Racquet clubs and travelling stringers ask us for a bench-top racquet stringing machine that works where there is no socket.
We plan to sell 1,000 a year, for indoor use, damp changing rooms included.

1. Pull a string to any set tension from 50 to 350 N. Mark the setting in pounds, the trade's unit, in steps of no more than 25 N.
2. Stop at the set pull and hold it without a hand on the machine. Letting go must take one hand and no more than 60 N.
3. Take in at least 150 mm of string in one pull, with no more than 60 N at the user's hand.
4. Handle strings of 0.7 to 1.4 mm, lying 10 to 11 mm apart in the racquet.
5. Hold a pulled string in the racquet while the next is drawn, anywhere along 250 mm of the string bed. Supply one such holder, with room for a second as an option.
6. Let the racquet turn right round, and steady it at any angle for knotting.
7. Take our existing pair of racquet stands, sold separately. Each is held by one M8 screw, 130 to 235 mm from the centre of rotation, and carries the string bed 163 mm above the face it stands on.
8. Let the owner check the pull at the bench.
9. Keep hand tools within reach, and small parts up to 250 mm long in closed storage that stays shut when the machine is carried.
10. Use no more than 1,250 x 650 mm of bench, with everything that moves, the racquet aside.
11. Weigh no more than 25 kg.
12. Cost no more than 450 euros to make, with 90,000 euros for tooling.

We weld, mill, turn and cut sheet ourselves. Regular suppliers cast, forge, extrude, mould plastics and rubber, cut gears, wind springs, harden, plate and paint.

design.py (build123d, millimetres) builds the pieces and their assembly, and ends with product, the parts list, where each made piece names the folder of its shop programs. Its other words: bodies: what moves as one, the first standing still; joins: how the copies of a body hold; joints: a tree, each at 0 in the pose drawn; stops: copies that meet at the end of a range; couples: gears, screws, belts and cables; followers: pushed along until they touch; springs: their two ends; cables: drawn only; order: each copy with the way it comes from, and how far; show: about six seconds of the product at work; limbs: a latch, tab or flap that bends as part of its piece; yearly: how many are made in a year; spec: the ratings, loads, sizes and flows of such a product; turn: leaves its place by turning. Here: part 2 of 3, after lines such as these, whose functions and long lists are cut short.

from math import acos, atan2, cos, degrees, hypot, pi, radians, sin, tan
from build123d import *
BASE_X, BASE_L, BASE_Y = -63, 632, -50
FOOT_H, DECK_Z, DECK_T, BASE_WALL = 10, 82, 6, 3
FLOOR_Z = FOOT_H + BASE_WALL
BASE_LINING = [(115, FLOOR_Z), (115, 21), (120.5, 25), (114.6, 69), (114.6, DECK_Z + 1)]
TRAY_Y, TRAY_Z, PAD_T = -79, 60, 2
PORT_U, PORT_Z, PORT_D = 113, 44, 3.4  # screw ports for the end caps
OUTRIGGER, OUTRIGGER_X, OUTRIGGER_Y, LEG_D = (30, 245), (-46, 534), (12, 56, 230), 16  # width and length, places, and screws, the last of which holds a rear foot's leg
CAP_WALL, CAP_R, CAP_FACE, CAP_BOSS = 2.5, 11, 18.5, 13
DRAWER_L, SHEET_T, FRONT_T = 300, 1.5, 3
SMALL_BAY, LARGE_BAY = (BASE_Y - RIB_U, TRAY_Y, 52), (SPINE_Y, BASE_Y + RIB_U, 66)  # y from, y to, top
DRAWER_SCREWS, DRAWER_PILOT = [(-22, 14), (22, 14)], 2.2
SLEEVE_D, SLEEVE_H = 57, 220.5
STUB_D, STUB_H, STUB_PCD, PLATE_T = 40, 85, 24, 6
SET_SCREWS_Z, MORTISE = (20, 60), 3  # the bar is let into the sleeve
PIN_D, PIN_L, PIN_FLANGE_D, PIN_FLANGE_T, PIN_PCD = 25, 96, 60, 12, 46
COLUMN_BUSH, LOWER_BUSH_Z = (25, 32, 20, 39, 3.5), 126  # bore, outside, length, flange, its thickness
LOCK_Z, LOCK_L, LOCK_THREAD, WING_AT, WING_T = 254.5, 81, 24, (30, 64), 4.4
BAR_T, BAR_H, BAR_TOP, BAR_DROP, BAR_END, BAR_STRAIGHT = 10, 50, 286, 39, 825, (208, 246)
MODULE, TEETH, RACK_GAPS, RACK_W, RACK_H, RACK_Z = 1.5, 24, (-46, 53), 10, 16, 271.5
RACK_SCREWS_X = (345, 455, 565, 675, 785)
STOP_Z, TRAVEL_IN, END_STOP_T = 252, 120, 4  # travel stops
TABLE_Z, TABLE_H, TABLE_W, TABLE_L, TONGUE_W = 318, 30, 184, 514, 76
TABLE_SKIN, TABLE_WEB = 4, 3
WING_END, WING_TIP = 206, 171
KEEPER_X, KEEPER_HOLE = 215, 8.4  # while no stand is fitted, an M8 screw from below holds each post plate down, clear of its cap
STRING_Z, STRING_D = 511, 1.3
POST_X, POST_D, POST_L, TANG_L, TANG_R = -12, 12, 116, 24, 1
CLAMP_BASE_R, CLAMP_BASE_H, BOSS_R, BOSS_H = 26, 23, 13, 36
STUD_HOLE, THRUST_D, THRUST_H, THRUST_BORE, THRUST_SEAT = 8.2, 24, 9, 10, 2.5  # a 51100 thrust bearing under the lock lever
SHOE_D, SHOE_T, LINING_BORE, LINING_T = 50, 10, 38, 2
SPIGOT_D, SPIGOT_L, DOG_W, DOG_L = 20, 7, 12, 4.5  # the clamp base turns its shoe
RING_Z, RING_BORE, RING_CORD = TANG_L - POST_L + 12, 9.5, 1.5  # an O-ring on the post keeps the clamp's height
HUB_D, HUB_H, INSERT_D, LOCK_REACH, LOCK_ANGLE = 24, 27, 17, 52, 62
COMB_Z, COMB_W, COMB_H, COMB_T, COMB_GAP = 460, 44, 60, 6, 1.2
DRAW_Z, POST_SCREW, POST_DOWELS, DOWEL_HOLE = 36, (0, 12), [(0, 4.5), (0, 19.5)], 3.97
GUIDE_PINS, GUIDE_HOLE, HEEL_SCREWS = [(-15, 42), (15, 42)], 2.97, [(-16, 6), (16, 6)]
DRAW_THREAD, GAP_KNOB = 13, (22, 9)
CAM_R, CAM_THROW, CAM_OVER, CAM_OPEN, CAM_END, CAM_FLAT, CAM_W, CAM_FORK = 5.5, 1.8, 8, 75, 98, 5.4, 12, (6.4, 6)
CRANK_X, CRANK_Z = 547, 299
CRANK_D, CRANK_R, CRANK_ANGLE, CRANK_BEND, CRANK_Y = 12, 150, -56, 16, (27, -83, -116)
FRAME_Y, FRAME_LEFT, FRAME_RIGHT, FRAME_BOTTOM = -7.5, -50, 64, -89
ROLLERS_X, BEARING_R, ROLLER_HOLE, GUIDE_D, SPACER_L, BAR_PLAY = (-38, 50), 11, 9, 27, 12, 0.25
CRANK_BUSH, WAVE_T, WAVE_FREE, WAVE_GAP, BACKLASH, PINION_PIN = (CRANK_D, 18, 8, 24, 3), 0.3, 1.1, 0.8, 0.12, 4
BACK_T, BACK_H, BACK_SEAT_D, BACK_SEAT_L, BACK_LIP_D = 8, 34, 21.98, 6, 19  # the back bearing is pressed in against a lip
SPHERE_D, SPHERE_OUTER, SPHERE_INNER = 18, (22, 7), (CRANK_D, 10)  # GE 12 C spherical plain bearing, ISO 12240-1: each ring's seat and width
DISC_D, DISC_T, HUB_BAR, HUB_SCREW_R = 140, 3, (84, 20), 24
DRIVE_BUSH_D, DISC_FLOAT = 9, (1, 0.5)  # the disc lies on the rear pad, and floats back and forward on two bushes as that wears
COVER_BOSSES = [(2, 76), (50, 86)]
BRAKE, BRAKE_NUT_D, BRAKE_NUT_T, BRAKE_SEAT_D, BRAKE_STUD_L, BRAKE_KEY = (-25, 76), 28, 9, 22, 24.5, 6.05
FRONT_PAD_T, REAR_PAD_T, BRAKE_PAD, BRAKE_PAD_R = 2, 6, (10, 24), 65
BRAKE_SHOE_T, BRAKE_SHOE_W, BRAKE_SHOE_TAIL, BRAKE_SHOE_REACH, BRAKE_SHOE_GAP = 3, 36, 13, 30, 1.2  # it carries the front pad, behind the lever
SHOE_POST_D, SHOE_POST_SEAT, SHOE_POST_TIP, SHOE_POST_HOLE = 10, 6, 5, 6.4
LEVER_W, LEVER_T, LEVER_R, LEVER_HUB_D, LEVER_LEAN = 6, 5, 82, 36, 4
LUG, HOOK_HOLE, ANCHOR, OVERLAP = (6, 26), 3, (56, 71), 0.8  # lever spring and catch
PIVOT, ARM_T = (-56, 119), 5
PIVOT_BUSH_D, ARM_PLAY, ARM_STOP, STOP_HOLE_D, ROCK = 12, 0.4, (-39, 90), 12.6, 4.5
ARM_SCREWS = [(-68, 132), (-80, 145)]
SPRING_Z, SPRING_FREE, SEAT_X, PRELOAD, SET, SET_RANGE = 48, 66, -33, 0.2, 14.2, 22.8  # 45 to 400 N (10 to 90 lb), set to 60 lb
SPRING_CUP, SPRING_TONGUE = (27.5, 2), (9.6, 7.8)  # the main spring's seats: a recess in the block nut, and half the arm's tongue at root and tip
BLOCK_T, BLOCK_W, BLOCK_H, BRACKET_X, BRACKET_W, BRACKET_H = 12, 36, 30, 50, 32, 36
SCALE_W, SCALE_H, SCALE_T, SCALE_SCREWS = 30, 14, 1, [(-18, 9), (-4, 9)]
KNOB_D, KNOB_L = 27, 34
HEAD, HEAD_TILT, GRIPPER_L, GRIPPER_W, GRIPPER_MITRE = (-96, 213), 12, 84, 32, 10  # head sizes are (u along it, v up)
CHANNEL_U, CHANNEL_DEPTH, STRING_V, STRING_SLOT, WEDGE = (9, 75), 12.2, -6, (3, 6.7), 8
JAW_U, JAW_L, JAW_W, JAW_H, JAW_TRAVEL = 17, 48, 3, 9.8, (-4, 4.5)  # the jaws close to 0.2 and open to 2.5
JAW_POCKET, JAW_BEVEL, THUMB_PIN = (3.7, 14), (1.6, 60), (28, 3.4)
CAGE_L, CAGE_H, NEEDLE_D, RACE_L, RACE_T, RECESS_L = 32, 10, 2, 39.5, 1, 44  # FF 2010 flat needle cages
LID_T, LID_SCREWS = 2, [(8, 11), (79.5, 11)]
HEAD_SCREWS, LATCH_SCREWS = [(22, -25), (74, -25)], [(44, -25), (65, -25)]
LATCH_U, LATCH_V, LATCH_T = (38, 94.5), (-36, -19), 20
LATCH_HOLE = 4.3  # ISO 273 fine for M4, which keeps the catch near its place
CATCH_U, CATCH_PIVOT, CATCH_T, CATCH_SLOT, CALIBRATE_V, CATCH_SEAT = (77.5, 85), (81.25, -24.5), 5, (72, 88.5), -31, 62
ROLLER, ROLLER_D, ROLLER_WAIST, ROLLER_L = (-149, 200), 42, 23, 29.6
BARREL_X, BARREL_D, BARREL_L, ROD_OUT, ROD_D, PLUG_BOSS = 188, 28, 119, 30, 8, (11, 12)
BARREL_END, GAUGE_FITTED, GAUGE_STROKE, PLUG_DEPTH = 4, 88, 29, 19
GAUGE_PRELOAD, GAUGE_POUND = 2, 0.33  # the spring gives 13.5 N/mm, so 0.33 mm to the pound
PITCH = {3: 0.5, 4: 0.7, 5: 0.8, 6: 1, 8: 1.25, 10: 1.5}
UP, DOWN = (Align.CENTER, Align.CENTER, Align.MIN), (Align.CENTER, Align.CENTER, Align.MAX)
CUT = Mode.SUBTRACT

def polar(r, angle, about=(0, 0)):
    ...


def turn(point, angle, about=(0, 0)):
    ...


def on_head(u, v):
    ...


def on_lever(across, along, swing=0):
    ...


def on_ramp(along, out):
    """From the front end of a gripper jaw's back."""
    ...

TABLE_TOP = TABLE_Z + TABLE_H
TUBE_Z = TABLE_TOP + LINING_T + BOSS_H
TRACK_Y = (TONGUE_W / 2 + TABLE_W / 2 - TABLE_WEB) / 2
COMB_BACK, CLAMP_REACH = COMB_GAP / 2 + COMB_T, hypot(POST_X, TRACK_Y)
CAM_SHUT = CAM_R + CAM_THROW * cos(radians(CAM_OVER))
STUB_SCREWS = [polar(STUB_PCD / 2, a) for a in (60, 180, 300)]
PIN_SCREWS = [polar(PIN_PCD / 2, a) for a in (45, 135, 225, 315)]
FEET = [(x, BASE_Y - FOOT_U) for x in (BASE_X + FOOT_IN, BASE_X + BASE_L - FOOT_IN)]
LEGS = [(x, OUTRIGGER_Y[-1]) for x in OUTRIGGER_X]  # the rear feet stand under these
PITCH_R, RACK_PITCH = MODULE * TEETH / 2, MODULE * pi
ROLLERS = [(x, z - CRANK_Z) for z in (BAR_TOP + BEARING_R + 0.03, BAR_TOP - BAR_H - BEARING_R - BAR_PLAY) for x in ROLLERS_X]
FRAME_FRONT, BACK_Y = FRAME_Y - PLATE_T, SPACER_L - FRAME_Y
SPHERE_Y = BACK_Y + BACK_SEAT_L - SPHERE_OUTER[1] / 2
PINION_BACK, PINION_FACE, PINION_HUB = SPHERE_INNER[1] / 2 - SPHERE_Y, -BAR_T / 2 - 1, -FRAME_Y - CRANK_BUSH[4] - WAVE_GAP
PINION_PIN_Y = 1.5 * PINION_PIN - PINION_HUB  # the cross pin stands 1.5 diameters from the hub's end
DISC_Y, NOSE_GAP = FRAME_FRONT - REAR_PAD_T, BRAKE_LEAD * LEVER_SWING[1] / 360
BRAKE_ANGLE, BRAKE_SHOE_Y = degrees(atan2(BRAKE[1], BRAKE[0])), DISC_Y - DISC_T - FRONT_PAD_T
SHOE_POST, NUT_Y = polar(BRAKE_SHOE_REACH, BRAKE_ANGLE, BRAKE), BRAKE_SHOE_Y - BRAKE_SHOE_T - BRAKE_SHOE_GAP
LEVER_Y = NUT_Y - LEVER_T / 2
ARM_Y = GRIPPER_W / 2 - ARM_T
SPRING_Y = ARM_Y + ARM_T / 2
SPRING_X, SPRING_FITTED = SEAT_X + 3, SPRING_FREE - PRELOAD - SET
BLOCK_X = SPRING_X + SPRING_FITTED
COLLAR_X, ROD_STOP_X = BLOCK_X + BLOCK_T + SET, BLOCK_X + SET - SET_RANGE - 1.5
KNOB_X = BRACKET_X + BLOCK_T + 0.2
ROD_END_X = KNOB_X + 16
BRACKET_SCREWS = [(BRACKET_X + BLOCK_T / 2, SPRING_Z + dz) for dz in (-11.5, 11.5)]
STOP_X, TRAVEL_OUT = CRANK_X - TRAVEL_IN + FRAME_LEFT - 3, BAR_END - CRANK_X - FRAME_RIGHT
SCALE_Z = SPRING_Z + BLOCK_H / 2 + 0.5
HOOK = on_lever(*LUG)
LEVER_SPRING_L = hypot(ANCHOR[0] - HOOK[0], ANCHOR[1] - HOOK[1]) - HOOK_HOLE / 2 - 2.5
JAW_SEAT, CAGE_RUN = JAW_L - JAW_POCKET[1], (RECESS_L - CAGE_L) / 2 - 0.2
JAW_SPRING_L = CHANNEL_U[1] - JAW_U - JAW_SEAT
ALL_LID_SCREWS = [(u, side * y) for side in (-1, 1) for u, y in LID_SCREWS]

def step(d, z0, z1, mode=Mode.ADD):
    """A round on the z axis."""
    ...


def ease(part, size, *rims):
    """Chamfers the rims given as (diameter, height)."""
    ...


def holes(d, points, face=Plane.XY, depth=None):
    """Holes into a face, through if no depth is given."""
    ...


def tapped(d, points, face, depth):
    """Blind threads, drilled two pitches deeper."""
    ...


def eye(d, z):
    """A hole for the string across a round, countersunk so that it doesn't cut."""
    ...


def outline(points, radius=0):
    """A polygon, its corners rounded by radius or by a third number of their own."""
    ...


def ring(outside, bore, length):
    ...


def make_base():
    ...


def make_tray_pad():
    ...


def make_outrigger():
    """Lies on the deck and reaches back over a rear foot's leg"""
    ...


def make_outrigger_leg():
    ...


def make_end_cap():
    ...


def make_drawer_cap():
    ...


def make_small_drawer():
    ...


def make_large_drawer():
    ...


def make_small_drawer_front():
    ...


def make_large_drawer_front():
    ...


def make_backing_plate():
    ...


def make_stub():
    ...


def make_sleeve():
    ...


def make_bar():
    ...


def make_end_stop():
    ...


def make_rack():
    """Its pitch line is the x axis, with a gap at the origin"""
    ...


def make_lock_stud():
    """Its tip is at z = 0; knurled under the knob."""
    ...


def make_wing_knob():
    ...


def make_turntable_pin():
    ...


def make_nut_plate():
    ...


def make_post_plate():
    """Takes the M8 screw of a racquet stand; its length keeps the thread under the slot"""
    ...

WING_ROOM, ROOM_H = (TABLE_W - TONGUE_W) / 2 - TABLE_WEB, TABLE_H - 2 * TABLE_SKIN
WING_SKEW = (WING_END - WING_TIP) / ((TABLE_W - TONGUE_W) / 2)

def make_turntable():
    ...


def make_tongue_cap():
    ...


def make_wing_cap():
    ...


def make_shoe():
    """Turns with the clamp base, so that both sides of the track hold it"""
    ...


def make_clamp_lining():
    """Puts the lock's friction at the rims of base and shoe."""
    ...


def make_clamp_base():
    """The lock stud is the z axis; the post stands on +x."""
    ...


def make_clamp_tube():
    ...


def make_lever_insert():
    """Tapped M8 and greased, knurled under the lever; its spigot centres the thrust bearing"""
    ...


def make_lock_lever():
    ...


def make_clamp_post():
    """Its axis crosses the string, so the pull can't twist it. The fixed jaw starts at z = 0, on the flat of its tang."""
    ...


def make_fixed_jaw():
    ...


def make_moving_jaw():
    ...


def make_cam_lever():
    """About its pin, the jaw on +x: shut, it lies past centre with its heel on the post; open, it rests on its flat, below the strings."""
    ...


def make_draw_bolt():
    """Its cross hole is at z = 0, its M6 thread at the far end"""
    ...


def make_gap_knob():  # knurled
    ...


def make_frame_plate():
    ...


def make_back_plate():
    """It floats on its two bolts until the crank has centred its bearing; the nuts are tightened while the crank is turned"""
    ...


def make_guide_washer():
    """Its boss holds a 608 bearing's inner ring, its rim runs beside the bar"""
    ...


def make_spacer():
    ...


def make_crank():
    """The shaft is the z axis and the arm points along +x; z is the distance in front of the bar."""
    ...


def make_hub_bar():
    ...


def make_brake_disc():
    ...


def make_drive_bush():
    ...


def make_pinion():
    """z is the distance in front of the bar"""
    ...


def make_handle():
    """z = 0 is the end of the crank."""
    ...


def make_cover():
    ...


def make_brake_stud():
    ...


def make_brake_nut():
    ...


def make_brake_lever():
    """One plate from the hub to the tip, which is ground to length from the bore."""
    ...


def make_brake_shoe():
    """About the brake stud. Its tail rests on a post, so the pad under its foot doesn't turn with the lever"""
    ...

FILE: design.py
def make_brake_shoe_post():
    """Its shoulder stands on the frame plate at z = 0"""
    seat, top = SHOE_POST_SEAT + 0.03, FRAME_FRONT - BRAKE_SHOE_Y
    with BuildPart() as post:
        step(seat, -PLATE_T, 0)
        step(SHOE_POST_D, 0, top)
        step(SHOE_POST_TIP, top, top + BRAKE_SHOE_T)
        ease(post, 0.4, (seat, -PLATE_T), (SHOE_POST_TIP, top + BRAKE_SHOE_T))
    return post.part

def brake_pad(thickness):
    with BuildPart() as pad:
        with BuildSketch():
            RectangleRounded(*BRAKE_PAD, 2)
        extrude(amount=thickness)
    return pad.part


def make_front_pad():
    return brake_pad(FRONT_PAD_T)


def make_rear_pad():
    return brake_pad(REAR_PAD_T)


def make_lever_spring():
    """From the hole in the lever's lug to the anchor, hooks included"""
    return ring(13, 10, LEVER_SPRING_L)


# Tensioner: arm, spring and head


def make_arm_post():
    with BuildPart() as post:
        step(16, 0, ARM_Y - FRAME_Y - ARM_PLAY)
        step(9.96, 0, ARM_Y - FRAME_Y + 2 * ARM_T + ARM_PLAY)
        Hole(3.1)
    return post.part


def make_tension_arm():
    root, tip = SPRING_TONGUE
    tongue = [(SEAT_X, SPRING_Z + root), (SEAT_X + 13, SPRING_Z + tip, 2), (SEAT_X + 13, SPRING_Z - tip, 2), (SEAT_X, SPRING_Z - root)]
    side = outline([(-94, 148, 2), (-74, 153, 3), (-44, 124, 20), (-27, 97, 10), (-27, 85, 10), (SEAT_X, 72, 10), *tongue, (SEAT_X, SPRING_Z - 15, 2), (-46, SPRING_Z - 15, 2), (-51, 88, 20), (-66, 111, 20)])
    with BuildPart() as arm:
        extrude(side, ARM_T, dir=(0, 0, 1))
        holes(PIVOT_BUSH_D, [PIVOT])
        holes(STOP_HOLE_D, [turn(ARM_STOP, -ROCK / 2, PIVOT)])
        holes(5.3, ARM_SCREWS)
    return arm.part


def make_head_plate():
    side = outline([(*turn((ROLLER[0] - 10, ROLLER[1] + 9), -26, ROLLER), 8), (-97, 180, 4), (*on_head(4, -17), 2), (*on_head(82, -17), 2), (*on_head(82, -32), 2), (-34, 160, 6),
                    (-38, 116, 8), (-58, 103, 10), (-94, 150, 20), (-106, 166, 20), (*turn((ROLLER[0] - 10, ROLLER[1] - 9), -26, ROLLER), 8)])
    with BuildPart() as plate:
        extrude(side, ARM_T, dir=(0, 0, 1))
        holes(PIVOT_BUSH_D, [PIVOT])
        holes(5, ARM_SCREWS)
        holes(5.3, [on_head(*p) for p in HEAD_SCREWS])
        holes(8.1, [ROLLER])
    return plate.part


def make_main_spring():
    return ring(27, 19.8, SPRING_FITTED)


def make_tension_rod():
    """z is the distance outward from the crank's axis; M10 up to the collar"""
    with BuildPart() as rod:
        step(7.5, ROD_STOP_X - 4, COLLAR_X)
        with Locations((0, 0, ROD_STOP_X + 2)):
            Cone(3.75, 5, 1.25, align=UP)
        step(10, ROD_STOP_X + 3.25, COLLAR_X - 3.15)
        step(16, COLLAR_X, BRACKET_X)
        step(9.96, BRACKET_X, ROD_END_X)
        ease(rod, 1, (9.96, ROD_END_X))
        holes(3, [(0, ROD_STOP_X), (0, KNOB_X + 9)], Plane.XZ)
    return rod.part


def make_block_nut():
    """About its M10 thread, the spring's seat at x = 0; its -y face slides on the frame plate"""
    cup, depth = SPRING_CUP
    with BuildPart() as block:
        with Locations((-depth, FRAME_Y + 0.2 - SPRING_Y, 0)):
            Box(BLOCK_T + depth, BLOCK_W, BLOCK_H, align=(Align.MIN, Align.MIN, Align.CENTER))
        holes(10, [(0, 0)], Plane.YZ)
        holes(cup, [(0, 0)], Plane.YZ, depth)
    return block.part


def make_rod_bracket():
    with BuildPart() as bracket:
        with Locations((0, FRAME_Y - SPRING_Y, 0)):
            Box(BLOCK_T, BRACKET_W, BRACKET_H, align=(Align.MIN, Align.MIN, Align.CENTER))
        holes(10, [(0, 0)], Plane.YZ)
        tapped(6, [(x - BRACKET_X, z - SPRING_Z) for x, z in BRACKET_SCREWS], Plane.XZ.offset(SPRING_Y - FRAME_Y), 12)
    return bracket.part


def make_tension_knob():  # knurled
    with BuildPart() as knob:
        step(16, 0, KNOB_L - 16)
        step(KNOB_D, KNOB_L - 16, KNOB_L)
        ease(knob, 3, (KNOB_D, KNOB_L - 16), (KNOB_D, KNOB_L))
        step(10, 0, ROD_END_X - KNOB_X + 1, CUT)
        holes(3, [(0, 9)], Plane.XZ)
    return knob.part


TICK_START, TICK_STEP = 0.65, 1.37  # allows for the arm's rock and 4 per cent of friction
SCALE_X, SCALE_TICKS = (-SET_RANGE - 2, 2), [(-TICK_START - k * TICK_STEP, 3.5 if k % 2 else 6) for k in range(17)]
STROKES = [(0, 1, 0), (0.5, 0.5, 90), (0.5, -0.5, 90), (0, -1, 0), (-0.5, -0.5, 90), (-0.5, 0.5, 90), (0, 0, 0)]  # of a digit: clockwise from its top, then the middle
DIGITS, DIGIT_W = {"0": (0, 1, 2, 3, 4, 5), "1": (1, 2), "3": (0, 1, 2, 3, 6), "5": (0, 2, 3, 5, 6), "7": (0, 1, 2), "9": (0, 1, 2, 3, 5, 6)}, 1.2


def figure(pounds):
    """The places of a figure's strokes, beside its tick"""
    x, length = SCALE_TICKS[(pounds - 10) // 5]
    y = SCALE_W - 1 - length - 1.5 * DIGIT_W
    return [Pos(x + (0.75 * side + u) * DIGIT_W, y + v * DIGIT_W, SCALE_T) * Rot(0, 0, a)
            for side, digit in zip((-1, 1), str(pounds)) for u, v, a in [STROKES[k] for k in DIGITS[digit]]]


def make_scale():
    """A shelf over the block nut, read from above at the block's outer face: a tick to each 5 lb from 10 to 90"""
    side = Plane.YZ.offset(SCALE_X[0]) * outline([(0, SCALE_H), (0, 0, 2 * SCALE_T), (SCALE_W, 0), (SCALE_W, SCALE_T), (SCALE_T, SCALE_T, SCALE_T), (SCALE_T, SCALE_H)])
    with BuildPart() as scale:
        extrude(side, SCALE_X[1] - SCALE_X[0], dir=(1, 0, 0))
        holes(3.4, SCALE_SCREWS, Plane.XZ)
        for x, length in SCALE_TICKS:
            with Locations((x, SCALE_W - 0.5 - length / 2, SCALE_T)):
                Box(0.2, length, 0.6, mode=CUT)
        with Locations(*[stroke for pounds in (10, 30, 50, 70, 90) for stroke in figure(pounds)]):
            Box(DIGIT_W - 0.4, 0.2, 0.6, mode=CUT)
    return scale.part


def channel_outline():
    """Each wall has a recess for a race and a needle cage."""
    wall = lambda u: (u, on_ramp(0, 0.4)[1] + (u - on_ramp(0, 0.4)[0]) * tan(radians(WEDGE)), 2.1)
    near, far, deep = (JAW_L - RECESS_L) / 2, (JAW_L + RECESS_L) / 2, NEEDLE_D + RACE_T
    side = [wall(CHANNEL_U[0]), on_ramp(near, 0.4), (*on_ramp(near, deep), 2.1), (*on_ramp(far, deep), 2.1), on_ramp(far, 0.4), wall(CHANNEL_U[1])]
    return outline(side + [(u, -y, *r) for u, y, *r in side[::-1]])


def make_gripper_body():
    """x is u and z is v."""
    mitre, channel = tan(radians(GRIPPER_MITRE)), channel_outline()
    side = Plane.XZ * outline([(u + depth * mitre, -depth) for u, depth in ((0, LID_T), (0, GRIPPER_W), (GRIPPER_L, GRIPPER_W), (GRIPPER_L, LID_T))])
    with BuildPart() as body:
        extrude(side, GRIPPER_W / 2, both=True)
        extrude(channel, CHANNEL_DEPTH, dir=(0, 0, -1), mode=CUT)
        Box(3 * GRIPPER_L, STRING_SLOT[0], 2 * STRING_SLOT[1], mode=CUT)
        holes(4, [(0, 2.1 - CHANNEL_DEPTH)], Plane.YZ.offset(CHANNEL_U[0] + 2), CHANNEL_U[0] + 2)  # gap screw
        tapped(3, ALL_LID_SCREWS, Plane.XY.offset(-LID_T), 7)
        tapped(4, LATCH_SCREWS, Plane.XZ.offset(GRIPPER_W / 2), 11.5)
        tapped(5, [(-u, v) for u, v in HEAD_SCREWS], Plane(origin=(0, GRIPPER_W / 2, 0), x_dir=(-1, 0, 0), z_dir=(0, 1, 0)), 12.5)
    return body.part


def make_gripper_lid():
    """Keeps a jaw, its cage and its race in the channel, and is notched for the thumb pin"""
    pin, edge, front = JAW_U + THUMB_PIN[0], 2, LID_T * tan(radians(GRIPPER_MITRE))
    side = outline([(front, edge), (pin - 12, edge), (pin - 8, 7), (pin + 8, 7), (pin + 10, edge), (GRIPPER_L, edge), (GRIPPER_L, GRIPPER_W / 2), (front, GRIPPER_W / 2)], 1)
    with BuildPart() as lid:
        extrude(side, LID_T, dir=(0, 0, 1))
        holes(3.4, LID_SCREWS)
    return lid.part

def make_gripper_jaw():
    """A wedge that rolls on its back, sprung shut, with a bevel that leads the string in. Its face y = 0 has diamond grit in its nickel, drawn smooth"""
    side, (high, angle) = outline([(0, 0), (JAW_L, 0), (JAW_L, JAW_W + JAW_L * tan(radians(WEDGE))), (0, JAW_W)], 0.8), JAW_BEVEL
    root = (0, JAW_H / 2 - high)
    bevel = Plane.YZ * outline([root, polar(2 * high, angle, root), (0, JAW_H)])
    with BuildPart() as jaw:
        extrude(side, JAW_H / 2, both=True)
        extrude([bevel.face(), bevel.face().mirror(Plane.XY)], JAW_L, dir=(1, 0, 0), mode=CUT)
        holes(4.3, [(JAW_POCKET[0], 0)], Plane.YZ.offset(JAW_L), JAW_POCKET[1])
        holes(3, [THUMB_PIN])
    return jaw.part


def make_jaw_race():
    with BuildPart() as race:
        Box(RACE_L, CAGE_H, RACE_T, align=UP)
    return race.part


def make_jaw_spring():
    return ring(4, 3.3, JAW_SPRING_L)


def make_latch_block():
    """x is u and z is v."""
    (u0, u1), (v0, v1) = LATCH_U, LATCH_V
    with BuildPart() as block:
        with Locations((u0, -GRIPPER_W / 2, v0)):
            Box(u1 - u0, LATCH_T, v1 - v0, align=(Align.MIN, Align.MAX, Align.MIN))
        with BuildSketch(Plane.XY.offset(v0)):
            with Locations((sum(CATCH_SLOT) / 2, LEVER_Y)):
                RectangleRounded(CATCH_SLOT[1] - CATCH_SLOT[0], CATCH_T + 0.4, 2.1)
        extrude(amount=v1 - v0, mode=CUT)
        holes(LATCH_HOLE, LATCH_SCREWS, Plane.XZ)
        holes(3, [CATCH_PIVOT], Plane.XZ)
        holes(3.3, [(LEVER_Y, CALIBRATE_V)], Plane.YZ.offset(u1), u1 - CATCH_SEAT)
        holes(4, [(LEVER_Y, CALIBRATE_V)], Plane.YZ.offset(u1), u1 - CATCH_SLOT[1] + 1)
    return block.part

def make_catch():
    """A flap that props the brake lever's tip, and swings aside as the lever is latched"""
    (u0, u1), top = CATCH_U, CATCH_PIVOT[1] + 4
    nose = [on_lever(LEVER_W / 2, LEVER_R + 3), on_lever(LEVER_W / 2, LEVER_R - OVERLAP), on_lever(LEVER_W / 2 + 1, LEVER_R - OVERLAP)]
    side = outline([(*on_head(u1, top), 3.5), (*on_head(u0, top), 3.5), on_head(u0, -35), *nose, on_head(u1, -35)])
    with BuildPart() as catch:
        extrude(side, CATCH_T, dir=(0, 0, 1))
        holes(3.1, [on_head(*CATCH_PIVOT)])
    return catch.part


def make_catch_spring():
    return ring(3, 2.4, CATCH_U[0] - CATCH_SEAT)


def make_roller():
    rim, middle = ROLLER_D / 2, GRIPPER_W / 2 - 0.2
    side = Plane.XZ * outline([(0, 0), (rim, 0, 1), (rim, 3.5, 1), (ROLLER_WAIST / 2 - 3, middle, 7), (rim, ROLLER_L - 2.2, 1), (rim, ROLLER_L, 1), (0, ROLLER_L)])
    with BuildPart() as roller:
        revolve(side, Axis.Z)
        Hole(5.05)
    return roller.part


def make_jaw_opener():
    return ring(10, 8.4, 6 + COMB_GAP)


# Calibrator: z is the distance from the barrel's closed end


GAUGE_Z = BARREL_END + GAUGE_FITTED
GAUGE_RINGS = {pounds: pounds * GAUGE_POUND - GAUGE_PRELOAD for pounds in range(10, 95, 5)}  # read at the end of the barrel


def make_barrel():
    with BuildPart() as barrel:
        step(BARREL_D, 0, BARREL_L)
        ease(barrel, 0.8, (BARREL_D, 0))
        Hole(ROD_D / 2 + 0.1)
        step(18.5, BARREL_END, BARREL_L, CUT)
        step(22.5, GAUGE_Z - GAUGE_STROKE, BARREL_L, CUT)
        step(24, BARREL_L - PLUG_DEPTH - 3, BARREL_L, CUT)  # M24 x 1.5
    return barrel.part


def make_barrel_plug():
    boss, length = PLUG_BOSS
    with BuildPart() as plug:
        step(21.5, -PLUG_DEPTH, 0)
        step(24, -PLUG_DEPTH, -2.65)
        step(BARREL_D, 0, 2)
        step(boss, 2, 2 + length)
        ease(plug, 0.8, (24, -PLUG_DEPTH), (BARREL_D, 2), (boss, 2 + length))
        eye(boss, length - 2)
    return plug.part


def make_gauge_rod():
    end = BARREL_L - PLUG_DEPTH
    with BuildPart() as rod:
        step(ROD_D, -ROD_OUT, GAUGE_Z)
        for pounds, z in GAUGE_RINGS.items():  # the tens are wider
            half = 0.25 if pounds % 10 else 0.35
            step(ROD_D, z - half, z + half, CUT)
        step(ROD_D - 0.6, 0, GAUGE_Z)
        step(4.6, GAUGE_Z, end)
        step(6, GAUGE_Z + 1.6, end)
        ease(rod, 0.6, (ROD_D, -ROD_OUT), (6, end))
        eye(ROD_D, 4 - ROD_OUT)
    return rod.part


def make_gauge_spring():
    return ring(18, 12.2, GAUGE_FITTED)


# Bought parts, drawn to their main sizes

HEADS = {"ISO4762": {4: (7, 4), 5: (8.5, 5), 6: (10, 6), 8: (13, 8)}, "ISO7380": {3: (5.7, 1.65), 4: (7.6, 2.2), 5: (9.5, 2.75), 6: (10.5, 3.3), 8: (14, 4.4)}, "TAPPING": {2.9: (5.5, 2.4), 4.2: (8, 3.5)}}


def socket(across, top, depth):
    with BuildPart() as key:
        with BuildSketch(Plane.XY.offset(top)):
            RegularPolygon(across / 2, 6, major_radius=False)
        extrude(amount=-depth)
    return key.part


def make_screw(standard, d, length):
    head, high = HEADS[standard][d]
    key = socket(0.65 * d, high, 0.55 * high)
    with BuildPart() as screw:
        step(head, 0, high)
        fillet(screw.edges().sort_by(Axis.Z)[-1], 0.1 * d if standard == "ISO4762" else 0.8 * high)
        step(d, -length, 0)
        add(key, mode=CUT)
    return screw.part


def make_set_screw(d, length):
    key = socket(d / 2, 0, d / 2)
    with BuildPart() as screw:
        step(d, -length, 0)
        ease(screw, 0.1 * d, (d, -length))
        add(key, mode=CUT)
    return screw.part


def make_shoulder_screw(d, length, thread, tail, head, high):
    key = socket(d / 2, length + high, high / 2)
    with BuildPart() as screw:
        step(thread, -tail, 0)
        step(d, 0, length)
        step(head, length, length + high)
        ease(screw, 0.04 * head, (head, length + high))
        add(key, mode=CUT)
    return screw.part


def make_nut(d, across, high):
    with BuildPart() as nut:
        with BuildSketch():
            RegularPolygon(across / 2, 6, major_radius=False)
        extrude(amount=high)
        Hole(d / 2)
    return nut.part


def make_pin(d, length):
    with BuildPart() as pin:
        step(d, 0, length)
        ease(pin, 0.1 * d, (d, 0), (d, length))
    return pin.part


def make_threaded_rod(d, length):
    with BuildPart() as rod:
        step(d, -length, 0)
    return rod.part


def make_bush(bore, outside, length, flange, thick):
    with BuildPart() as bush:
        step(outside + 0.04, thick - length, thick)  # sold oversize, for an H7 seat
        step(flange, 0, thick)
        Hole(bore / 2)
    return bush.part


def make_sphere_outer():
    d, width = SPHERE_OUTER
    with BuildPart() as outer:
        Cylinder(d / 2, width)
        Sphere(SPHERE_D / 2 + 0.02, mode=CUT)
    return outer.part


def make_sphere_inner():
    bore, width = SPHERE_INNER
    with BuildPart() as inner:
        Sphere(SPHERE_D / 2)
        Cylinder(SPHERE_D, width, mode=Mode.INTERSECT)
        Hole(bore / 2)
    return inner.part


def make_wave_washer():
    """Drawn free, 0.3 higher than its gap."""
    rise = (WAVE_FREE - WAVE_T) / 2
    rim = lambda d: Edge.make_spline([(*polar(d / 2, a), rise + rise * cos(radians(3 * a))) for a in range(0, 360, 10)], periodic=True)
    with BuildPart() as washer:
        extrude(Face.make_surface_from_curves(rim(12.2), rim(20)), WAVE_T, dir=(0, 0, 1))
    return washer.part


def make_needle_cage():
    with BuildPart() as cage:
        Box(CAGE_L, CAGE_H, 0.75 * NEEDLE_D)
        with GridLocations(4.4, 0, 7, 1):
            Cylinder(NEEDLE_D / 2, 6.8, rotation=(90, 0, 0))
    return cage.part


def make_spring_anchor():
    """Its eye is at z = 0."""
    with BuildPart() as anchor:
        step(5, -26, 4)
        holes(2.5, [(0, 0)], Plane.XZ)
    return anchor.part


def make_foot():
    with BuildPart() as foot:
        Cone(10.5, 12.5, FOOT_H, align=DOWN)
        fillet(foot.edges().group_by(Axis.Z)[0], 1.5)
        step(6, 0, 18)
    return foot.part


# Places. A piece's z axis points the way that the name says; x stays along the bar where it can.

FRONT, BACK, RIGHT, LEFT, UNDER = Rot(90, 0, 0), Rot(-90, 0, 0), Rot(0, 90, 0), Rot(0, -90, 0), Rot(180, 0, 0)
RIGHT_END, LEFT_END = Plane.YZ.location, Plane(origin=(0, 0, 0), x_dir=(0, -1, 0), z_dir=(-1, 0, 0)).location


def at(point, y, facing=FRONT):
    """On the tensioner."""
    return Pos(CRANK_X + point[0], y, CRANK_Z + point[1]) * facing


def xyz(place):
    return list(place.position)


head = at(HEAD, 0, Rot(0, HEAD_TILT, 0))
crank = at((0, 0), 0) * Rot(0, 0, CRANK_ANGLE)
hub = crank * Pos(0, 0, -DISC_Y) * Rot(0, 0, 90)
brake = at(BRAKE, NUT_Y) * Rot(0, 0, LEVER_LEAN)
pads = at(polar(BRAKE_PAD_R, BRAKE_ANGLE), FRAME_FRONT) * Rot(0, 0, BRAKE_ANGLE)
rod = at((0, SPRING_Z), SPRING_Y, RIGHT)
lock = Pos(-PIN_D / 2 + 0.02, 0, LOCK_Z) * LEFT
stud = Pos(0, TRACK_Y, TABLE_TOP)
swivel = stud * Pos(0, 0, LINING_T) * Rot(0, 0, degrees(atan2(-TRACK_Y, POST_X)))
shoe = swivel * Pos(0, 0, -2 * LINING_T - TABLE_SKIN - SHOE_T)
lock_lever = stud * Pos(0, 0, LINING_T + CLAMP_BASE_H) * Rot(0, 0, LOCK_ANGLE)
clamp = Pos(POST_X, 0, COMB_Z)
cam = clamp * Pos(0, -COMB_BACK - CAM_SHUT, DRAW_Z)
gauge = Pos(BARREL_X, 0, STRING_Z) * RIGHT
small_bay, large_bay = (Pos(BASE_X + BASE_L + CAP_FACE, (y0 + y1) / 2, FLOOR_Z) for y0, y1, _ in (SMALL_BAY, LARGE_BAY))
cap_ends = [Pos(BASE_X, BASE_Y, 0) * LEFT_END, Pos(BASE_X + BASE_L, BASE_Y, 0) * RIGHT_END]
table_ends = [Pos(0, 0, TABLE_Z + TABLE_H / 2) * Rot(0, 0, a) for a in (0, 180)]
jaws = [head * Pos(JAW_U, 0, JAW_H / 2 - CHANNEL_DEPTH) * Rot(a, 0, 0) * Pos(0, STRING_D / 2, 0) for a in (180, 0)]
ramps = [place * Pos(0, JAW_W, 0) * Rot(0, 0, WEDGE) * Pos(JAW_L / 2, 0, 0) for place in jaws]
ramps = [Pos(Plane(head).z_dir * (CAGE_H - JAW_H) / 2) * place * BACK for place in ramps]
jaw_seats = [place * Pos(JAW_SEAT, JAW_POCKET[0], 0) * RIGHT for place in jaws]
post_plates = [end * Pos(KEEPER_X, 0, -ROOM_H / 2) for end in table_ends]
keepers = [place * Pos(0, 0, -TABLE_SKIN) * UNDER for place in post_plates]
scale_shelf = at((COLLAR_X, SCALE_Z), FRAME_Y, Rot())
pull = Vector(ANCHOR[0] - HOOK[0], 0, ANCHOR[1] - HOOK[1]).normalized()
lever_spring = Plane(at(HOOK, LEVER_Y).position + pull * HOOK_HOLE / 2, z_dir=pull).location

if __name__ == "__main__":
    foot, cap_screw, drawer_screw = make_foot(), make_screw("TAPPING", 4.2, 16), make_screw("TAPPING", 2.9, 6.5)
    nut4, nut6, nut8 = make_nut(4, 7, 2), make_nut(6, 10, 5.2), make_nut(8, 13, 6.8)
    column_bush, guide, spacer, post = make_bush(*COLUMN_BUSH), make_guide_washer(), make_spacer(), make_arm_post()
    tongue_cap, wing_cap, jaw, jaw_spring = make_tongue_cap(), make_wing_cap(), make_gripper_jaw(), make_jaw_spring()
    assembly = Compound(children=[
        Location() * make_base(),  # Base-1
        *[Pos(x, 0, DECK_Z) * make_outrigger() for x in OUTRIGGER_X],  # Outrigger
        *[Pos(x, y, FOOT_H) * make_outrigger_leg() for x, y in LEGS],  # Outrigger leg
        *[Pos(x, y, DECK_Z + PLATE_T) * make_screw("ISO7380", 6, 12) for x in OUTRIGGER_X for y in OUTRIGGER_Y],  # Outrigger screw
        *[Pos(x, y, FOOT_H) * foot for x, y in FEET + LEGS],  # Foot
        *[Pos(x, y, FLOOR_Z) * nut6 for x, y in FEET],  # Foot nut
        Pos(BASE_X + BASE_L / 2, (TRAY_Y + BASE_Y - BASE_LINING[-1][0]) / 2, TRAY_Z) * make_tray_pad(),  # Tray pad-1
        cap_ends[0] * make_end_cap(),  # End cap-1
        cap_ends[1] * make_drawer_cap(),  # Drawer cap-1
        *[end * Pos(u, PORT_Z, CAP_WALL) * cap_screw for end in cap_ends for u in (-PORT_U, PORT_U)],  # Cap screw
        small_bay * make_small_drawer(),  # Small drawer-1
        large_bay * make_large_drawer(),  # Large drawer-1
        small_bay * RIGHT_END * make_small_drawer_front(),  # Small drawer front-1
        large_bay * RIGHT_END * make_large_drawer_front(),  # Large drawer front-1
        *[bay * RIGHT_END * Pos(*p, FRONT_T) * drawer_screw for bay in (small_bay, large_bay) for p in DRAWER_SCREWS],  # Drawer screw
        Pos(0, 0, DECK_Z - DECK_T - PLATE_T) * make_backing_plate(),  # Backing plate-1
        Pos(0, 0, DECK_Z) * make_stub(),  # Stub-1
        *[Pos(*p, DECK_Z - DECK_T - PLATE_T) * UNDER * make_screw("ISO4762", 8, 25) for p in STUB_SCREWS],  # Stub screw
        Pos(0, 0, DECK_Z) * make_sleeve(),  # Sleeve-1
        *[Pos(0, STUB_D / 2 + 9.95, DECK_Z + z) * BACK * make_set_screw(8, 10) for z in SET_SCREWS_Z],  # Sleeve screw
        *[place * column_bush for place in (Pos(0, 0, DECK_Z + SLEEVE_H), Pos(0, 0, DECK_Z + LOWER_BUSH_Z) * UNDER)],  # Column bush
        Pos(0, BAR_T / 2, 0) * FRONT * make_bar(),  # Bar-1
        at((0, -PITCH_R), BAR_T / 2 + RACK_W) * make_rack(),  # Rack-1
        *[Pos(x, BAR_T / 2 + RACK_W, RACK_Z) * BACK * make_screw("ISO7380", 4, 16) for x in RACK_SCREWS_X],  # Rack screw
        Pos(STOP_X, BAR_T / 2, STOP_Z) * BACK * make_screw("ISO7380", 6, 20),  # Travel stop-1
        Pos(BAR_END, 0, BAR_TOP - BAR_H / 2) * RIGHT * make_end_stop(),  # End stop-1
        Pos(BAR_END + END_STOP_T, 0, BAR_TOP - BAR_H / 2) * RIGHT * make_screw("ISO7380", 6, 16),  # Retaining screw-1
        lock * make_lock_stud(),  # Lock stud-1
        lock * make_wing_knob(),  # Wing knob-1
        Pos(0, 0, TABLE_Z - PIN_FLANGE_T) * make_turntable_pin(),  # Turntable pin-1
        Pos(0, 0, TABLE_Z) * make_turntable(),  # Turntable-1
        Pos(0, 0, TABLE_Z + TABLE_SKIN) * make_nut_plate(),  # Nut plate-1
        *[Pos(*p, TABLE_Z - PIN_FLANGE_T + 6.5) * UNDER * make_screw("ISO4762", 6, 16) for p in PIN_SCREWS],  # Turntable screw
        *[place * make_post_plate() for place in post_plates],  # Post plate
        *[place * make_screw("ISO7380", 8, 12) for place in keepers],  # Keeper screw
        *[end * Pos(TABLE_L / 2, 0, 0) * RIGHT_END * tongue_cap for end in table_ends],  # Tongue cap
        *[end * Rot(a, 0, 0) * Pos(WING_END - WING_SKEW * WING_ROOM / 2, TRACK_Y, 0) * RIGHT_END * wing_cap for end in table_ends for a in (0, 180)],  # Wing cap
        shoe * make_shoe(),  # Shoe-1
        shoe * Pos(0, 0, 62) * make_threaded_rod(8, 70),  # Clamp stud-1
        shoe * UNDER * nut8,  # Clamp stud nut-1
        *[place * make_clamp_lining() for place in (stud, shoe * Pos(0, 0, SHOE_T))],  # Clamp lining
        swivel * make_clamp_base(),  # Clamp base-1
        Pos(POST_X, 0, TUBE_Z) * make_clamp_tube(),  # Clamp tube-1
        lock_lever * Pos(0, 0, -THRUST_H) * ring(THRUST_D, THRUST_BORE, THRUST_H),  # Thrust bearing-1
        lock_lever * make_lever_insert(),  # Lever insert-1
        lock_lever * make_lock_lever(),  # Lock lever-1

        clamp * make_clamp_post(),  # Clamp post-1
        clamp * Pos(0, 0, RING_Z) * Torus((RING_BORE + RING_CORD) / 2, RING_CORD / 2),  # Friction ring-1
        clamp * Pos(0, COMB_GAP / 2, 0) * Rot(0, 0, 180) * FRONT * make_fixed_jaw(),  # Fixed jaw-1
        clamp * Pos(0, -COMB_GAP / 2, 0) * FRONT * make_moving_jaw(),  # Moving jaw-1
        clamp * Pos(POST_SCREW[0], COMB_BACK, POST_SCREW[1]) * BACK * make_screw("ISO7380", 4, 12),  # Post screw-1
        *[clamp * Pos(x, COMB_BACK, z) * FRONT * make_pin(4, 12) for x, z in POST_DOWELS],  # Post dowel
        *[clamp * Pos(x, COMB_BACK, z) * FRONT * make_pin(3, 12) for x, z in GUIDE_PINS],  # Guide pin
        *[clamp * Pos(x, 6 - COMB_GAP / 2 + 0.05, z) * BACK * make_set_screw(4, 6) for x, z in HEEL_SCREWS],  # Heel screw
        clamp * Pos(0, COMB_GAP / 2 + 3, DRAW_Z) * FRONT * make_jaw_opener(),  # Jaw opener-1
        cam * BACK * make_draw_bolt(),  # Draw bolt-1
        clamp * Pos(0, COMB_BACK, DRAW_Z) * BACK * make_gap_knob(),  # Gap knob-1

        cam * Pos(-CAM_W / 2, 0, 0) * RIGHT_END * make_cam_lever(),  # Cam lever-1
        cam * Pos(-CAM_W / 2, 0, 0) * RIGHT * ring(3, 1.8, 12),  # Cam pin-1
        at((0, 0), FRAME_Y) * make_frame_plate(),  # Frame plate-1
        at((0, 0), BACK_Y + BACK_T) * make_back_plate(),  # Back plate-1
        at((0, 0), FRAME_Y, BACK) * make_bush(*CRANK_BUSH),  # Crank bush-1
        at((0, 0), SPHERE_Y) * make_sphere_outer(),  # Back bearing outer ring-1
        at((0, 0), SPHERE_Y) * make_sphere_inner(),  # Back bearing inner ring-1
        *[at(p, FRAME_FRONT) * make_screw("ISO7380", 8, 50) for p in ROLLERS[:2]],  # Upper roller bolt
        *[at(p, FRAME_FRONT) * make_screw("ISO7380", 8, 30) for p in ROLLERS[2:]],  # Lower roller bolt
        *[at(p, y, facing) * guide for y, facing in ((FRAME_Y, BACK), (-FRAME_Y, FRONT)) for p in ROLLERS],  # Guide washer
        *[at(p, 3.5) * ring(12.5, 8, 7) for p in ROLLERS],  # Bearing inner ring
        *[at(p, 3.5) * ring(2 * BEARING_R, 12.6, 7) for p in ROLLERS],  # Bearing outer ring
        *[at(p, BACK_Y) * spacer for p in ROLLERS[:2]],  # Spacer
        *[at(p, BACK_Y + BACK_T if p in ROLLERS[:2] else -FRAME_Y, BACK) * nut8 for p in ROLLERS],  # Roller nut
        crank * make_crank(),  # Crank-1
        hub * make_brake_disc(),  # Brake disc-1
        hub * Pos(0, 0, DISC_T + DISC_FLOAT[1]) * make_hub_bar(),  # Hub bar-1
        *[hub * Pos(x, 0, -DISC_FLOAT[0]) * make_drive_bush() for x in (-HUB_SCREW_R, HUB_SCREW_R)],  # Drive bush
        *[hub * Pos(x, 0, -DISC_FLOAT[0]) * UNDER * make_screw("ISO7380", 6, 10) for x in (-HUB_SCREW_R, HUB_SCREW_R)],  # Disc screw
        at((0, 0), (WAVE_FREE - WAVE_GAP) / 2 - PINION_HUB) * make_wave_washer(),  # Wave washer-1
        at((0, 0), 0) * make_pinion(),  # Pinion-1
        Pos(CRANK_X, PINION_PIN_Y, CRANK_Z - 10) * ring(PINION_PIN, 2.4, 20),  # Pinion pin-1
        crank * Pos(CRANK_R, 0, -CRANK_Y[2]) * make_handle(),  # Handle-1
        crank * Pos(CRANK_R, 0, -CRANK_Y[2]) * make_shoulder_screw(8, 30, 6, 11, 13, 5.5),  # Handle screw-1
        at((0, 0), FRAME_FRONT) * make_cover(),  # Cover-1
        *[at(p, FRAME_Y, BACK) * cap_screw for p in COVER_BOSSES],  # Cover screw
        at(BRAKE, FRAME_FRONT) * make_brake_stud(),  # Brake stud-1
        at(BRAKE, FRAME_Y, BACK) * make_screw("ISO4762", 6, 16),  # Brake lock bolt-1
        at(BRAKE, NUT_Y) * make_brake_nut(),  # Brake nut-1
        at(BRAKE, BRAKE_SHOE_Y) * Rot(0, 0, BRAKE_ANGLE - 90) * make_brake_shoe(),  # Brake shoe-1
        at(SHOE_POST, FRAME_FRONT) * make_brake_shoe_post(),  # Brake shoe post-1
        pads * Pos(0, 0, REAR_PAD_T + DISC_T) * make_front_pad(),  # Front pad-1
        brake * make_brake_lever(),  # Brake lever-1
        pads * make_rear_pad(),  # Rear pad-1
        lever_spring * make_lever_spring(),  # Lever spring-1
        at(ANCHOR, LEVER_Y) * Rot(0, 0, degrees(atan2(pull.Z, pull.X))) * make_spring_anchor(),  # Anchor screw-1
        at(ANCHOR, FRAME_FRONT) * make_nut(5, 8, 2.5),  # Anchor nut-1
        *[at(p, FRAME_Y, BACK) * post for p in (PIVOT, ARM_STOP)],  # Arm post
        *[at(p, FRAME_FRONT) * make_screw("ISO7380", 6, 45) for p in (PIVOT, ARM_STOP)],  # Post bolt
        *[at(p, ARM_Y + 2 * ARM_T + ARM_PLAY, BACK) * ring(18, 6.4, 1.6) for p in (PIVOT, ARM_STOP)],  # Post washer
        *[at(p, ARM_Y + 2 * ARM_T + ARM_PLAY + 1.6, BACK) * nut6 for p in (PIVOT, ARM_STOP)],  # Post nut
        at((0, 0), ARM_Y + ARM_T) * make_tension_arm(),  # Tension arm-1
        at((0, 0), ARM_Y + 2 * ARM_T) * make_head_plate(),  # Head plate-1
        at(PIVOT, ARM_Y, BACK) * ring(PIVOT_BUSH_D, 10, 2 * ARM_T),  # Pivot bush-1
        *[at(p, ARM_Y) * make_screw("ISO7380", 5, 10) for p in ARM_SCREWS],  # Arm screw
        rod * Pos(0, 0, SEAT_X) * ring(37, 21, 3),  # Spring seat-1
        rod * Pos(0, 0, SPRING_X) * make_main_spring(),  # Main spring-1
        rod * make_tension_rod(),  # Tension rod-1
        at((BLOCK_X, SPRING_Z), SPRING_Y, Rot()) * make_block_nut(),  # Block nut-1
        at((BRACKET_X, SPRING_Z), SPRING_Y, Rot()) * make_rod_bracket(),  # Rod bracket-1
        *[at(p, FRAME_FRONT) * make_screw("ISO7380", 6, 16) for p in BRACKET_SCREWS],  # Bracket screw
        rod * Pos(0, 0, KNOB_X) * make_tension_knob(),  # Tension knob-1
        *[at((x, SPRING_Z), SPRING_Y + 8) * ring(3, 1.8, 16) for x in (ROD_STOP_X, KNOB_X + 9)],  # Rod pin
        scale_shelf * make_scale(),  # Scale-1
        *[scale_shelf * Pos(x, SCALE_T, z) * BACK * make_screw("ISO7380", 3, 6) for x, z in SCALE_SCREWS],  # Scale screw
        head * make_gripper_body(),  # Gripper body-1
        *[head * Pos(u, GRIPPER_W / 2 + ARM_T, v) * BACK * make_screw("ISO7380", 5, 16) for u, v in HEAD_SCREWS],  # Head screw
        *[place * jaw for place in jaws],  # Gripper jaw
        *[place * jaw_spring for place in jaw_seats],  # Jaw spring
        *[head * Pos(JAW_U + THUMB_PIN[0], side * (STRING_D / 2 + THUMB_PIN[1]), -10) * ring(3, 1.8, 12) for side in (-1, 1)],  # Thumb pin
        *[place * Pos(0, 0, NEEDLE_D / 2) * make_needle_cage() for place in ramps],  # Needle cage
        *[place * Pos(0, 0, NEEDLE_D) * make_jaw_race() for place in ramps],  # Jaw race
        *[place * make_gripper_lid() for place in (head * UNDER, head * Pos(0, 0, -LID_T))],  # Gripper lid
        *[head * Pos(*p, 0) * make_screw("ISO7380", 3, 8) for p in ALL_LID_SCREWS],  # Lid screw
        head * Pos(JAW_U + JAW_TRAVEL[0] - 12, 0, 2.1 - CHANNEL_DEPTH) * LEFT * make_set_screw(4, 12),  # Gap screw-1
        head * make_latch_block(),  # Latch block-1
        *[head * Pos(u, -GRIPPER_W / 2 - LATCH_T, v) * FRONT * make_screw("ISO7380", 4, 30) for u, v in LATCH_SCREWS],  # Latch screw
        at((0, 0), LEVER_Y + CATCH_T / 2) * make_catch(),  # Catch-1
        at(on_head(*CATCH_PIVOT), -GRIPPER_W / 2) * ring(3, 1.8, 20),  # Catch pin-1
        head * Pos(CATCH_SEAT, LEVER_Y, CALIBRATE_V) * RIGHT * make_catch_spring(),  # Catch spring-1
        head * Pos(CATCH_U[1] + 20, LEVER_Y, CALIBRATE_V) * RIGHT * make_screw("ISO4762", 4, 20),  # Calibration screw-1
        head * Pos(LATCH_U[1], LEVER_Y, CALIBRATE_V) * RIGHT * nut4,  # Calibration nut-1
        at(ROLLER, GRIPPER_W / 2 - 0.2) * make_roller(),  # Roller-1
        at(ROLLER, GRIPPER_W / 2) * make_shoulder_screw(10, 30, 8, 13, 16, 7),  # Roller axle-1
        at(ROLLER, GRIPPER_W / 2 + ARM_T, BACK) * nut8,  # Axle nut-1
        gauge * make_barrel(),  # Barrel-1
        gauge * Pos(0, 0, BARREL_L) * make_barrel_plug(),  # Barrel plug-1
        gauge * make_gauge_rod(),  # Gauge rod-1
        gauge * Pos(0, 0, BARREL_END) * make_gauge_spring(),  # Gauge spring-1
        gauge * Pos(0, 0, GAUGE_Z) * ring(20, 6.4, 1.5),  # Gauge washer-1
        gauge * Pos(0, 0, GAUGE_Z + 1.5) * nut6,  # Gauge nut-1
    ])


def made(name, material, finish, **more):
    return {name: {"folder": name.lower().replace(" ", "_"), "material": material, "finish": finish, **more}}


def bought(name, sold_as, **more):
    return {name: {"bought": sold_as, **more}}


def thread(male, d, start, end, pitch=None):
    """On the piece's z axis, if start and end are heights."""
    point = lambda p: list(p) if isinstance(p, tuple) else [0, 0, p]
    return {"male": male, "d": d, "pitch": pitch or PITCH[d], "from": point(start), "to": point(end)}


def copies(name, *numbers):
    return [f"{name}-{k}" for k in numbers]


def one(*names):
    return [f"{name}-1" for name in names]


def joint(name, kind, on, moves, place, axis, span=None, **more):
    return {"name": name, "type": kind, "on": on, "moves": moves, "at": xyz(place), "axis": list(axis), **({"range": list(span)} if span else {}), **more}


def put(names, way=None, travel=0, **more):
    return {"put": [names] if isinstance(names, str) else names, **({"from": list(way), "travel": travel} if way else {}), **more}


def seats(copy, body, place, other, length):
    return {"copy": copy, "from": [body, xyz(place)], "to": [other, xyz(place * Pos(0, 0, length))]}


def gripper(back):
    return {f"{name} {k}": back * share for name, share in (("gripper jaw", 1), ("cage", 0.5)) for k in (1, 2)}


X, Y, Z, NX, NY, NZ = (1, 0, 0), (0, 1, 0), (0, 0, 1), (-1, 0, 0), (0, -1, 0), (0, 0, -1)
U, V = Plane(head).x_dir, Plane(head).z_dir
JAW_WAYS = [Plane(place * Rot(0, 0, WEDGE)).x_dir for place in jaws]
ALU, EXTRUDED, STEEL, FREE_STEEL, BRASS, STAINLESS = "aluminium 6061-T6", "aluminium 6063-T6", "mild steel S235", "free-cutting steel 11SMnPb30", "brass C360", "stainless steel 304"
S355, ALLOY_STEEL, LAMINATE = "structural steel S355", "alloy steel 42CrMo4", "phenolic laminate"
CASE_STEEL, WIRE, DARK, BLACK, ZINC = "case-hardening steel 16MnCr5", "spring steel", "#3a3a3c plastic", "black paint", "zinc steel"
BLACK_ANODISED, NYLON = "#2a2a2c anodised aluminium", "#e8e4d4 plastic"
BRONZE = {"material": "sintered bronze SINT-A50, oil-soaked", "finish": "bronze, brass-coloured"}
SPRING_PIN = {"material": "spring steel", "finish": "oiled spring steel", "flexible": True}
SHOULDER = {"material": "alloy steel 12.9", "finish": "steel"}
SPHERICAL = "self-aligning spherical plain bearing GE 12 C, 12 x 22 x 10, PTFE-lined, ISO 12240-1"
MM_A_DEGREE = radians(PITCH_R)
CRANK_RANGE = (-TRAVEL_IN / MM_A_DEGREE, TRAVEL_OUT / MM_A_DEGREE)
KNOB_DEGREES = 360 / PITCH[10]
KEEPER_OUT = 10 * 360

product = {
    "name": "Racquet stringing machine",
    "yearly": 1000,
    "pieces": {
        **made("Base", EXTRUDED, "#85878b anodised aluminium"),
        **made("Tray pad", "rubber", "black rubber"),
        **made("End cap", "ABS", DARK),
        **made("Drawer cap", "ABS", DARK),
        **made("Small drawer", "aluminium 5052-H32", "aluminium"),
        **made("Large drawer", "aluminium 5052-H32", "aluminium"),
        **made("Small drawer front", "ABS", DARK),
        **made("Large drawer front", "ABS", DARK),
        **made("Outrigger", STEEL, BLACK),
        **made("Outrigger leg", FREE_STEEL, ZINC),
        **made("Backing plate", STEEL, ZINC),
        **made("Stub", FREE_STEEL, ZINC),
        **made("Sleeve", STEEL, "chrome", threads=[thread(False, 8, (-SLEEVE_D / 2, 0, LOCK_Z - DECK_Z), (-COLUMN_BUSH[1] / 2, 0, LOCK_Z - DECK_Z))]),
        **made("Bar", S355, "#b0b2b4 chrome"),
        **made("End stop", STEEL, ZINC),
        **made("Rack", "steel C45", ZINC),
        **made("Lock stud", BRASS, "nickel", threads=[thread(True, 8, 0, LOCK_THREAD)]),
        **made("Wing knob", "PA6-GF30", "black plastic"),
        **made("Turntable pin", FREE_STEEL, ZINC),
        **made("Turntable", EXTRUDED, "aluminium"),
        **made("Nut plate", STEEL, ZINC),
        **made("Post plate", STEEL, ZINC),
        **made("Tongue cap", "TPE", "#8a8b8e plastic"),
        **made("Wing cap", "TPE", "#5a5b5e plastic"),
        **made("Shoe", STEEL, ZINC, threads=[thread(False, 8, 0, SHOE_T - DOG_L)]),
        **made("Clamp lining", LAMINATE, "black plastic"),
        **made("Clamp base", ALU, BLACK_ANODISED),
        **made("Clamp tube", FREE_STEEL, "chrome"),
        **made("Lever insert", BRASS, "nickel", threads=[thread(False, 8, -THRUST_SEAT, HUB_H + 2)]),
        **made("Lock lever", "PA6-GF30", "black plastic"),
        **made("Clamp post", ALLOY_STEEL, "chrome"),
        **made("Fixed jaw", ALLOY_STEEL, "nickel"),
        **made("Moving jaw", ALLOY_STEEL, "nickel"),
        **made("Jaw opener", WIRE, "steel"),
        **made("Draw bolt", "steel C45", ZINC, threads=[thread(True, 6, 30 - DRAW_THREAD, 30)]),

        **made("Gap knob", BRASS, "nickel", threads=[thread(False, 6, 0, 9)]),
        **made("Cam lever", ALLOY_STEEL, "chrome"),
        **made("Frame plate", STEEL, BLACK, threads=[thread(False, 5, (*ANCHOR, 0), (*ANCHOR, PLATE_T))]),
        **made("Back plate", STEEL, BLACK),
        **made("Guide washer", BRASS, "brass"),
        **made("Spacer", FREE_STEEL, ZINC),
        **made("Crank", S355, "chrome"),
        **made("Hub bar", STEEL, "chrome"),
        **made("Brake disc", STAINLESS, "stainless steel"),
        **made("Drive bush", FREE_STEEL, ZINC),
        **made("Pinion", ALLOY_STEEL, "blackened steel"),
        **made("Handle", "acetal (POM)", "black plastic"),
        **made("Cover", "ABS", "#2c2c2e plastic"),
        **made("Brake stud", FREE_STEEL, ZINC),
        **made("Brake nut", BRASS, "brass"),
        **made("Brake lever", ALLOY_STEEL, "nickel"),
        **made("Brake shoe", WIRE, "blackened steel"),
        **made("Brake shoe post", FREE_STEEL, ZINC),
        **made("Front pad", LAMINATE, "black plastic"),
        **made("Rear pad", LAMINATE, "black plastic"),
        **made("Lever spring", WIRE, "steel"),
        **made("Arm post", FREE_STEEL, ZINC),
        **made("Tension arm", STEEL, BLACK),
        **made("Head plate", STEEL, ZINC),
        **made("Main spring", WIRE, "steel"),
        **made("Tension rod", FREE_STEEL, ZINC, threads=[thread(True, 10, ROD_STOP_X + 2, COLLAR_X - 3.15)]),
        **made("Block nut", BRASS, "brass", threads=[thread(False, 10, (0, 0, 0), (BLOCK_T, 0, 0))]),
        **made("Rod bracket", BRASS, "brass"),
        **made("Tension knob", ALU, BLACK_ANODISED),
        **made("Scale", STAINLESS, "stainless steel"),
        **made("Gripper body", ALU, "aluminium"),
        **made("Gripper jaw", ALLOY_STEEL, "nickel"),
        **made("Jaw race", WIRE, "oiled spring steel"),
        **made("Gripper lid", "aluminium 5052-H32", "aluminium"),
        **made("Jaw spring", WIRE, "steel"),
        **made("Latch block", ALU, "aluminium", threads=[thread(False, 4, (CATCH_SLOT[1], LEVER_Y, CALIBRATE_V), (LATCH_U[1], LEVER_Y, CALIBRATE_V))]),

        **made("Catch", CASE_STEEL, "blackened steel"),
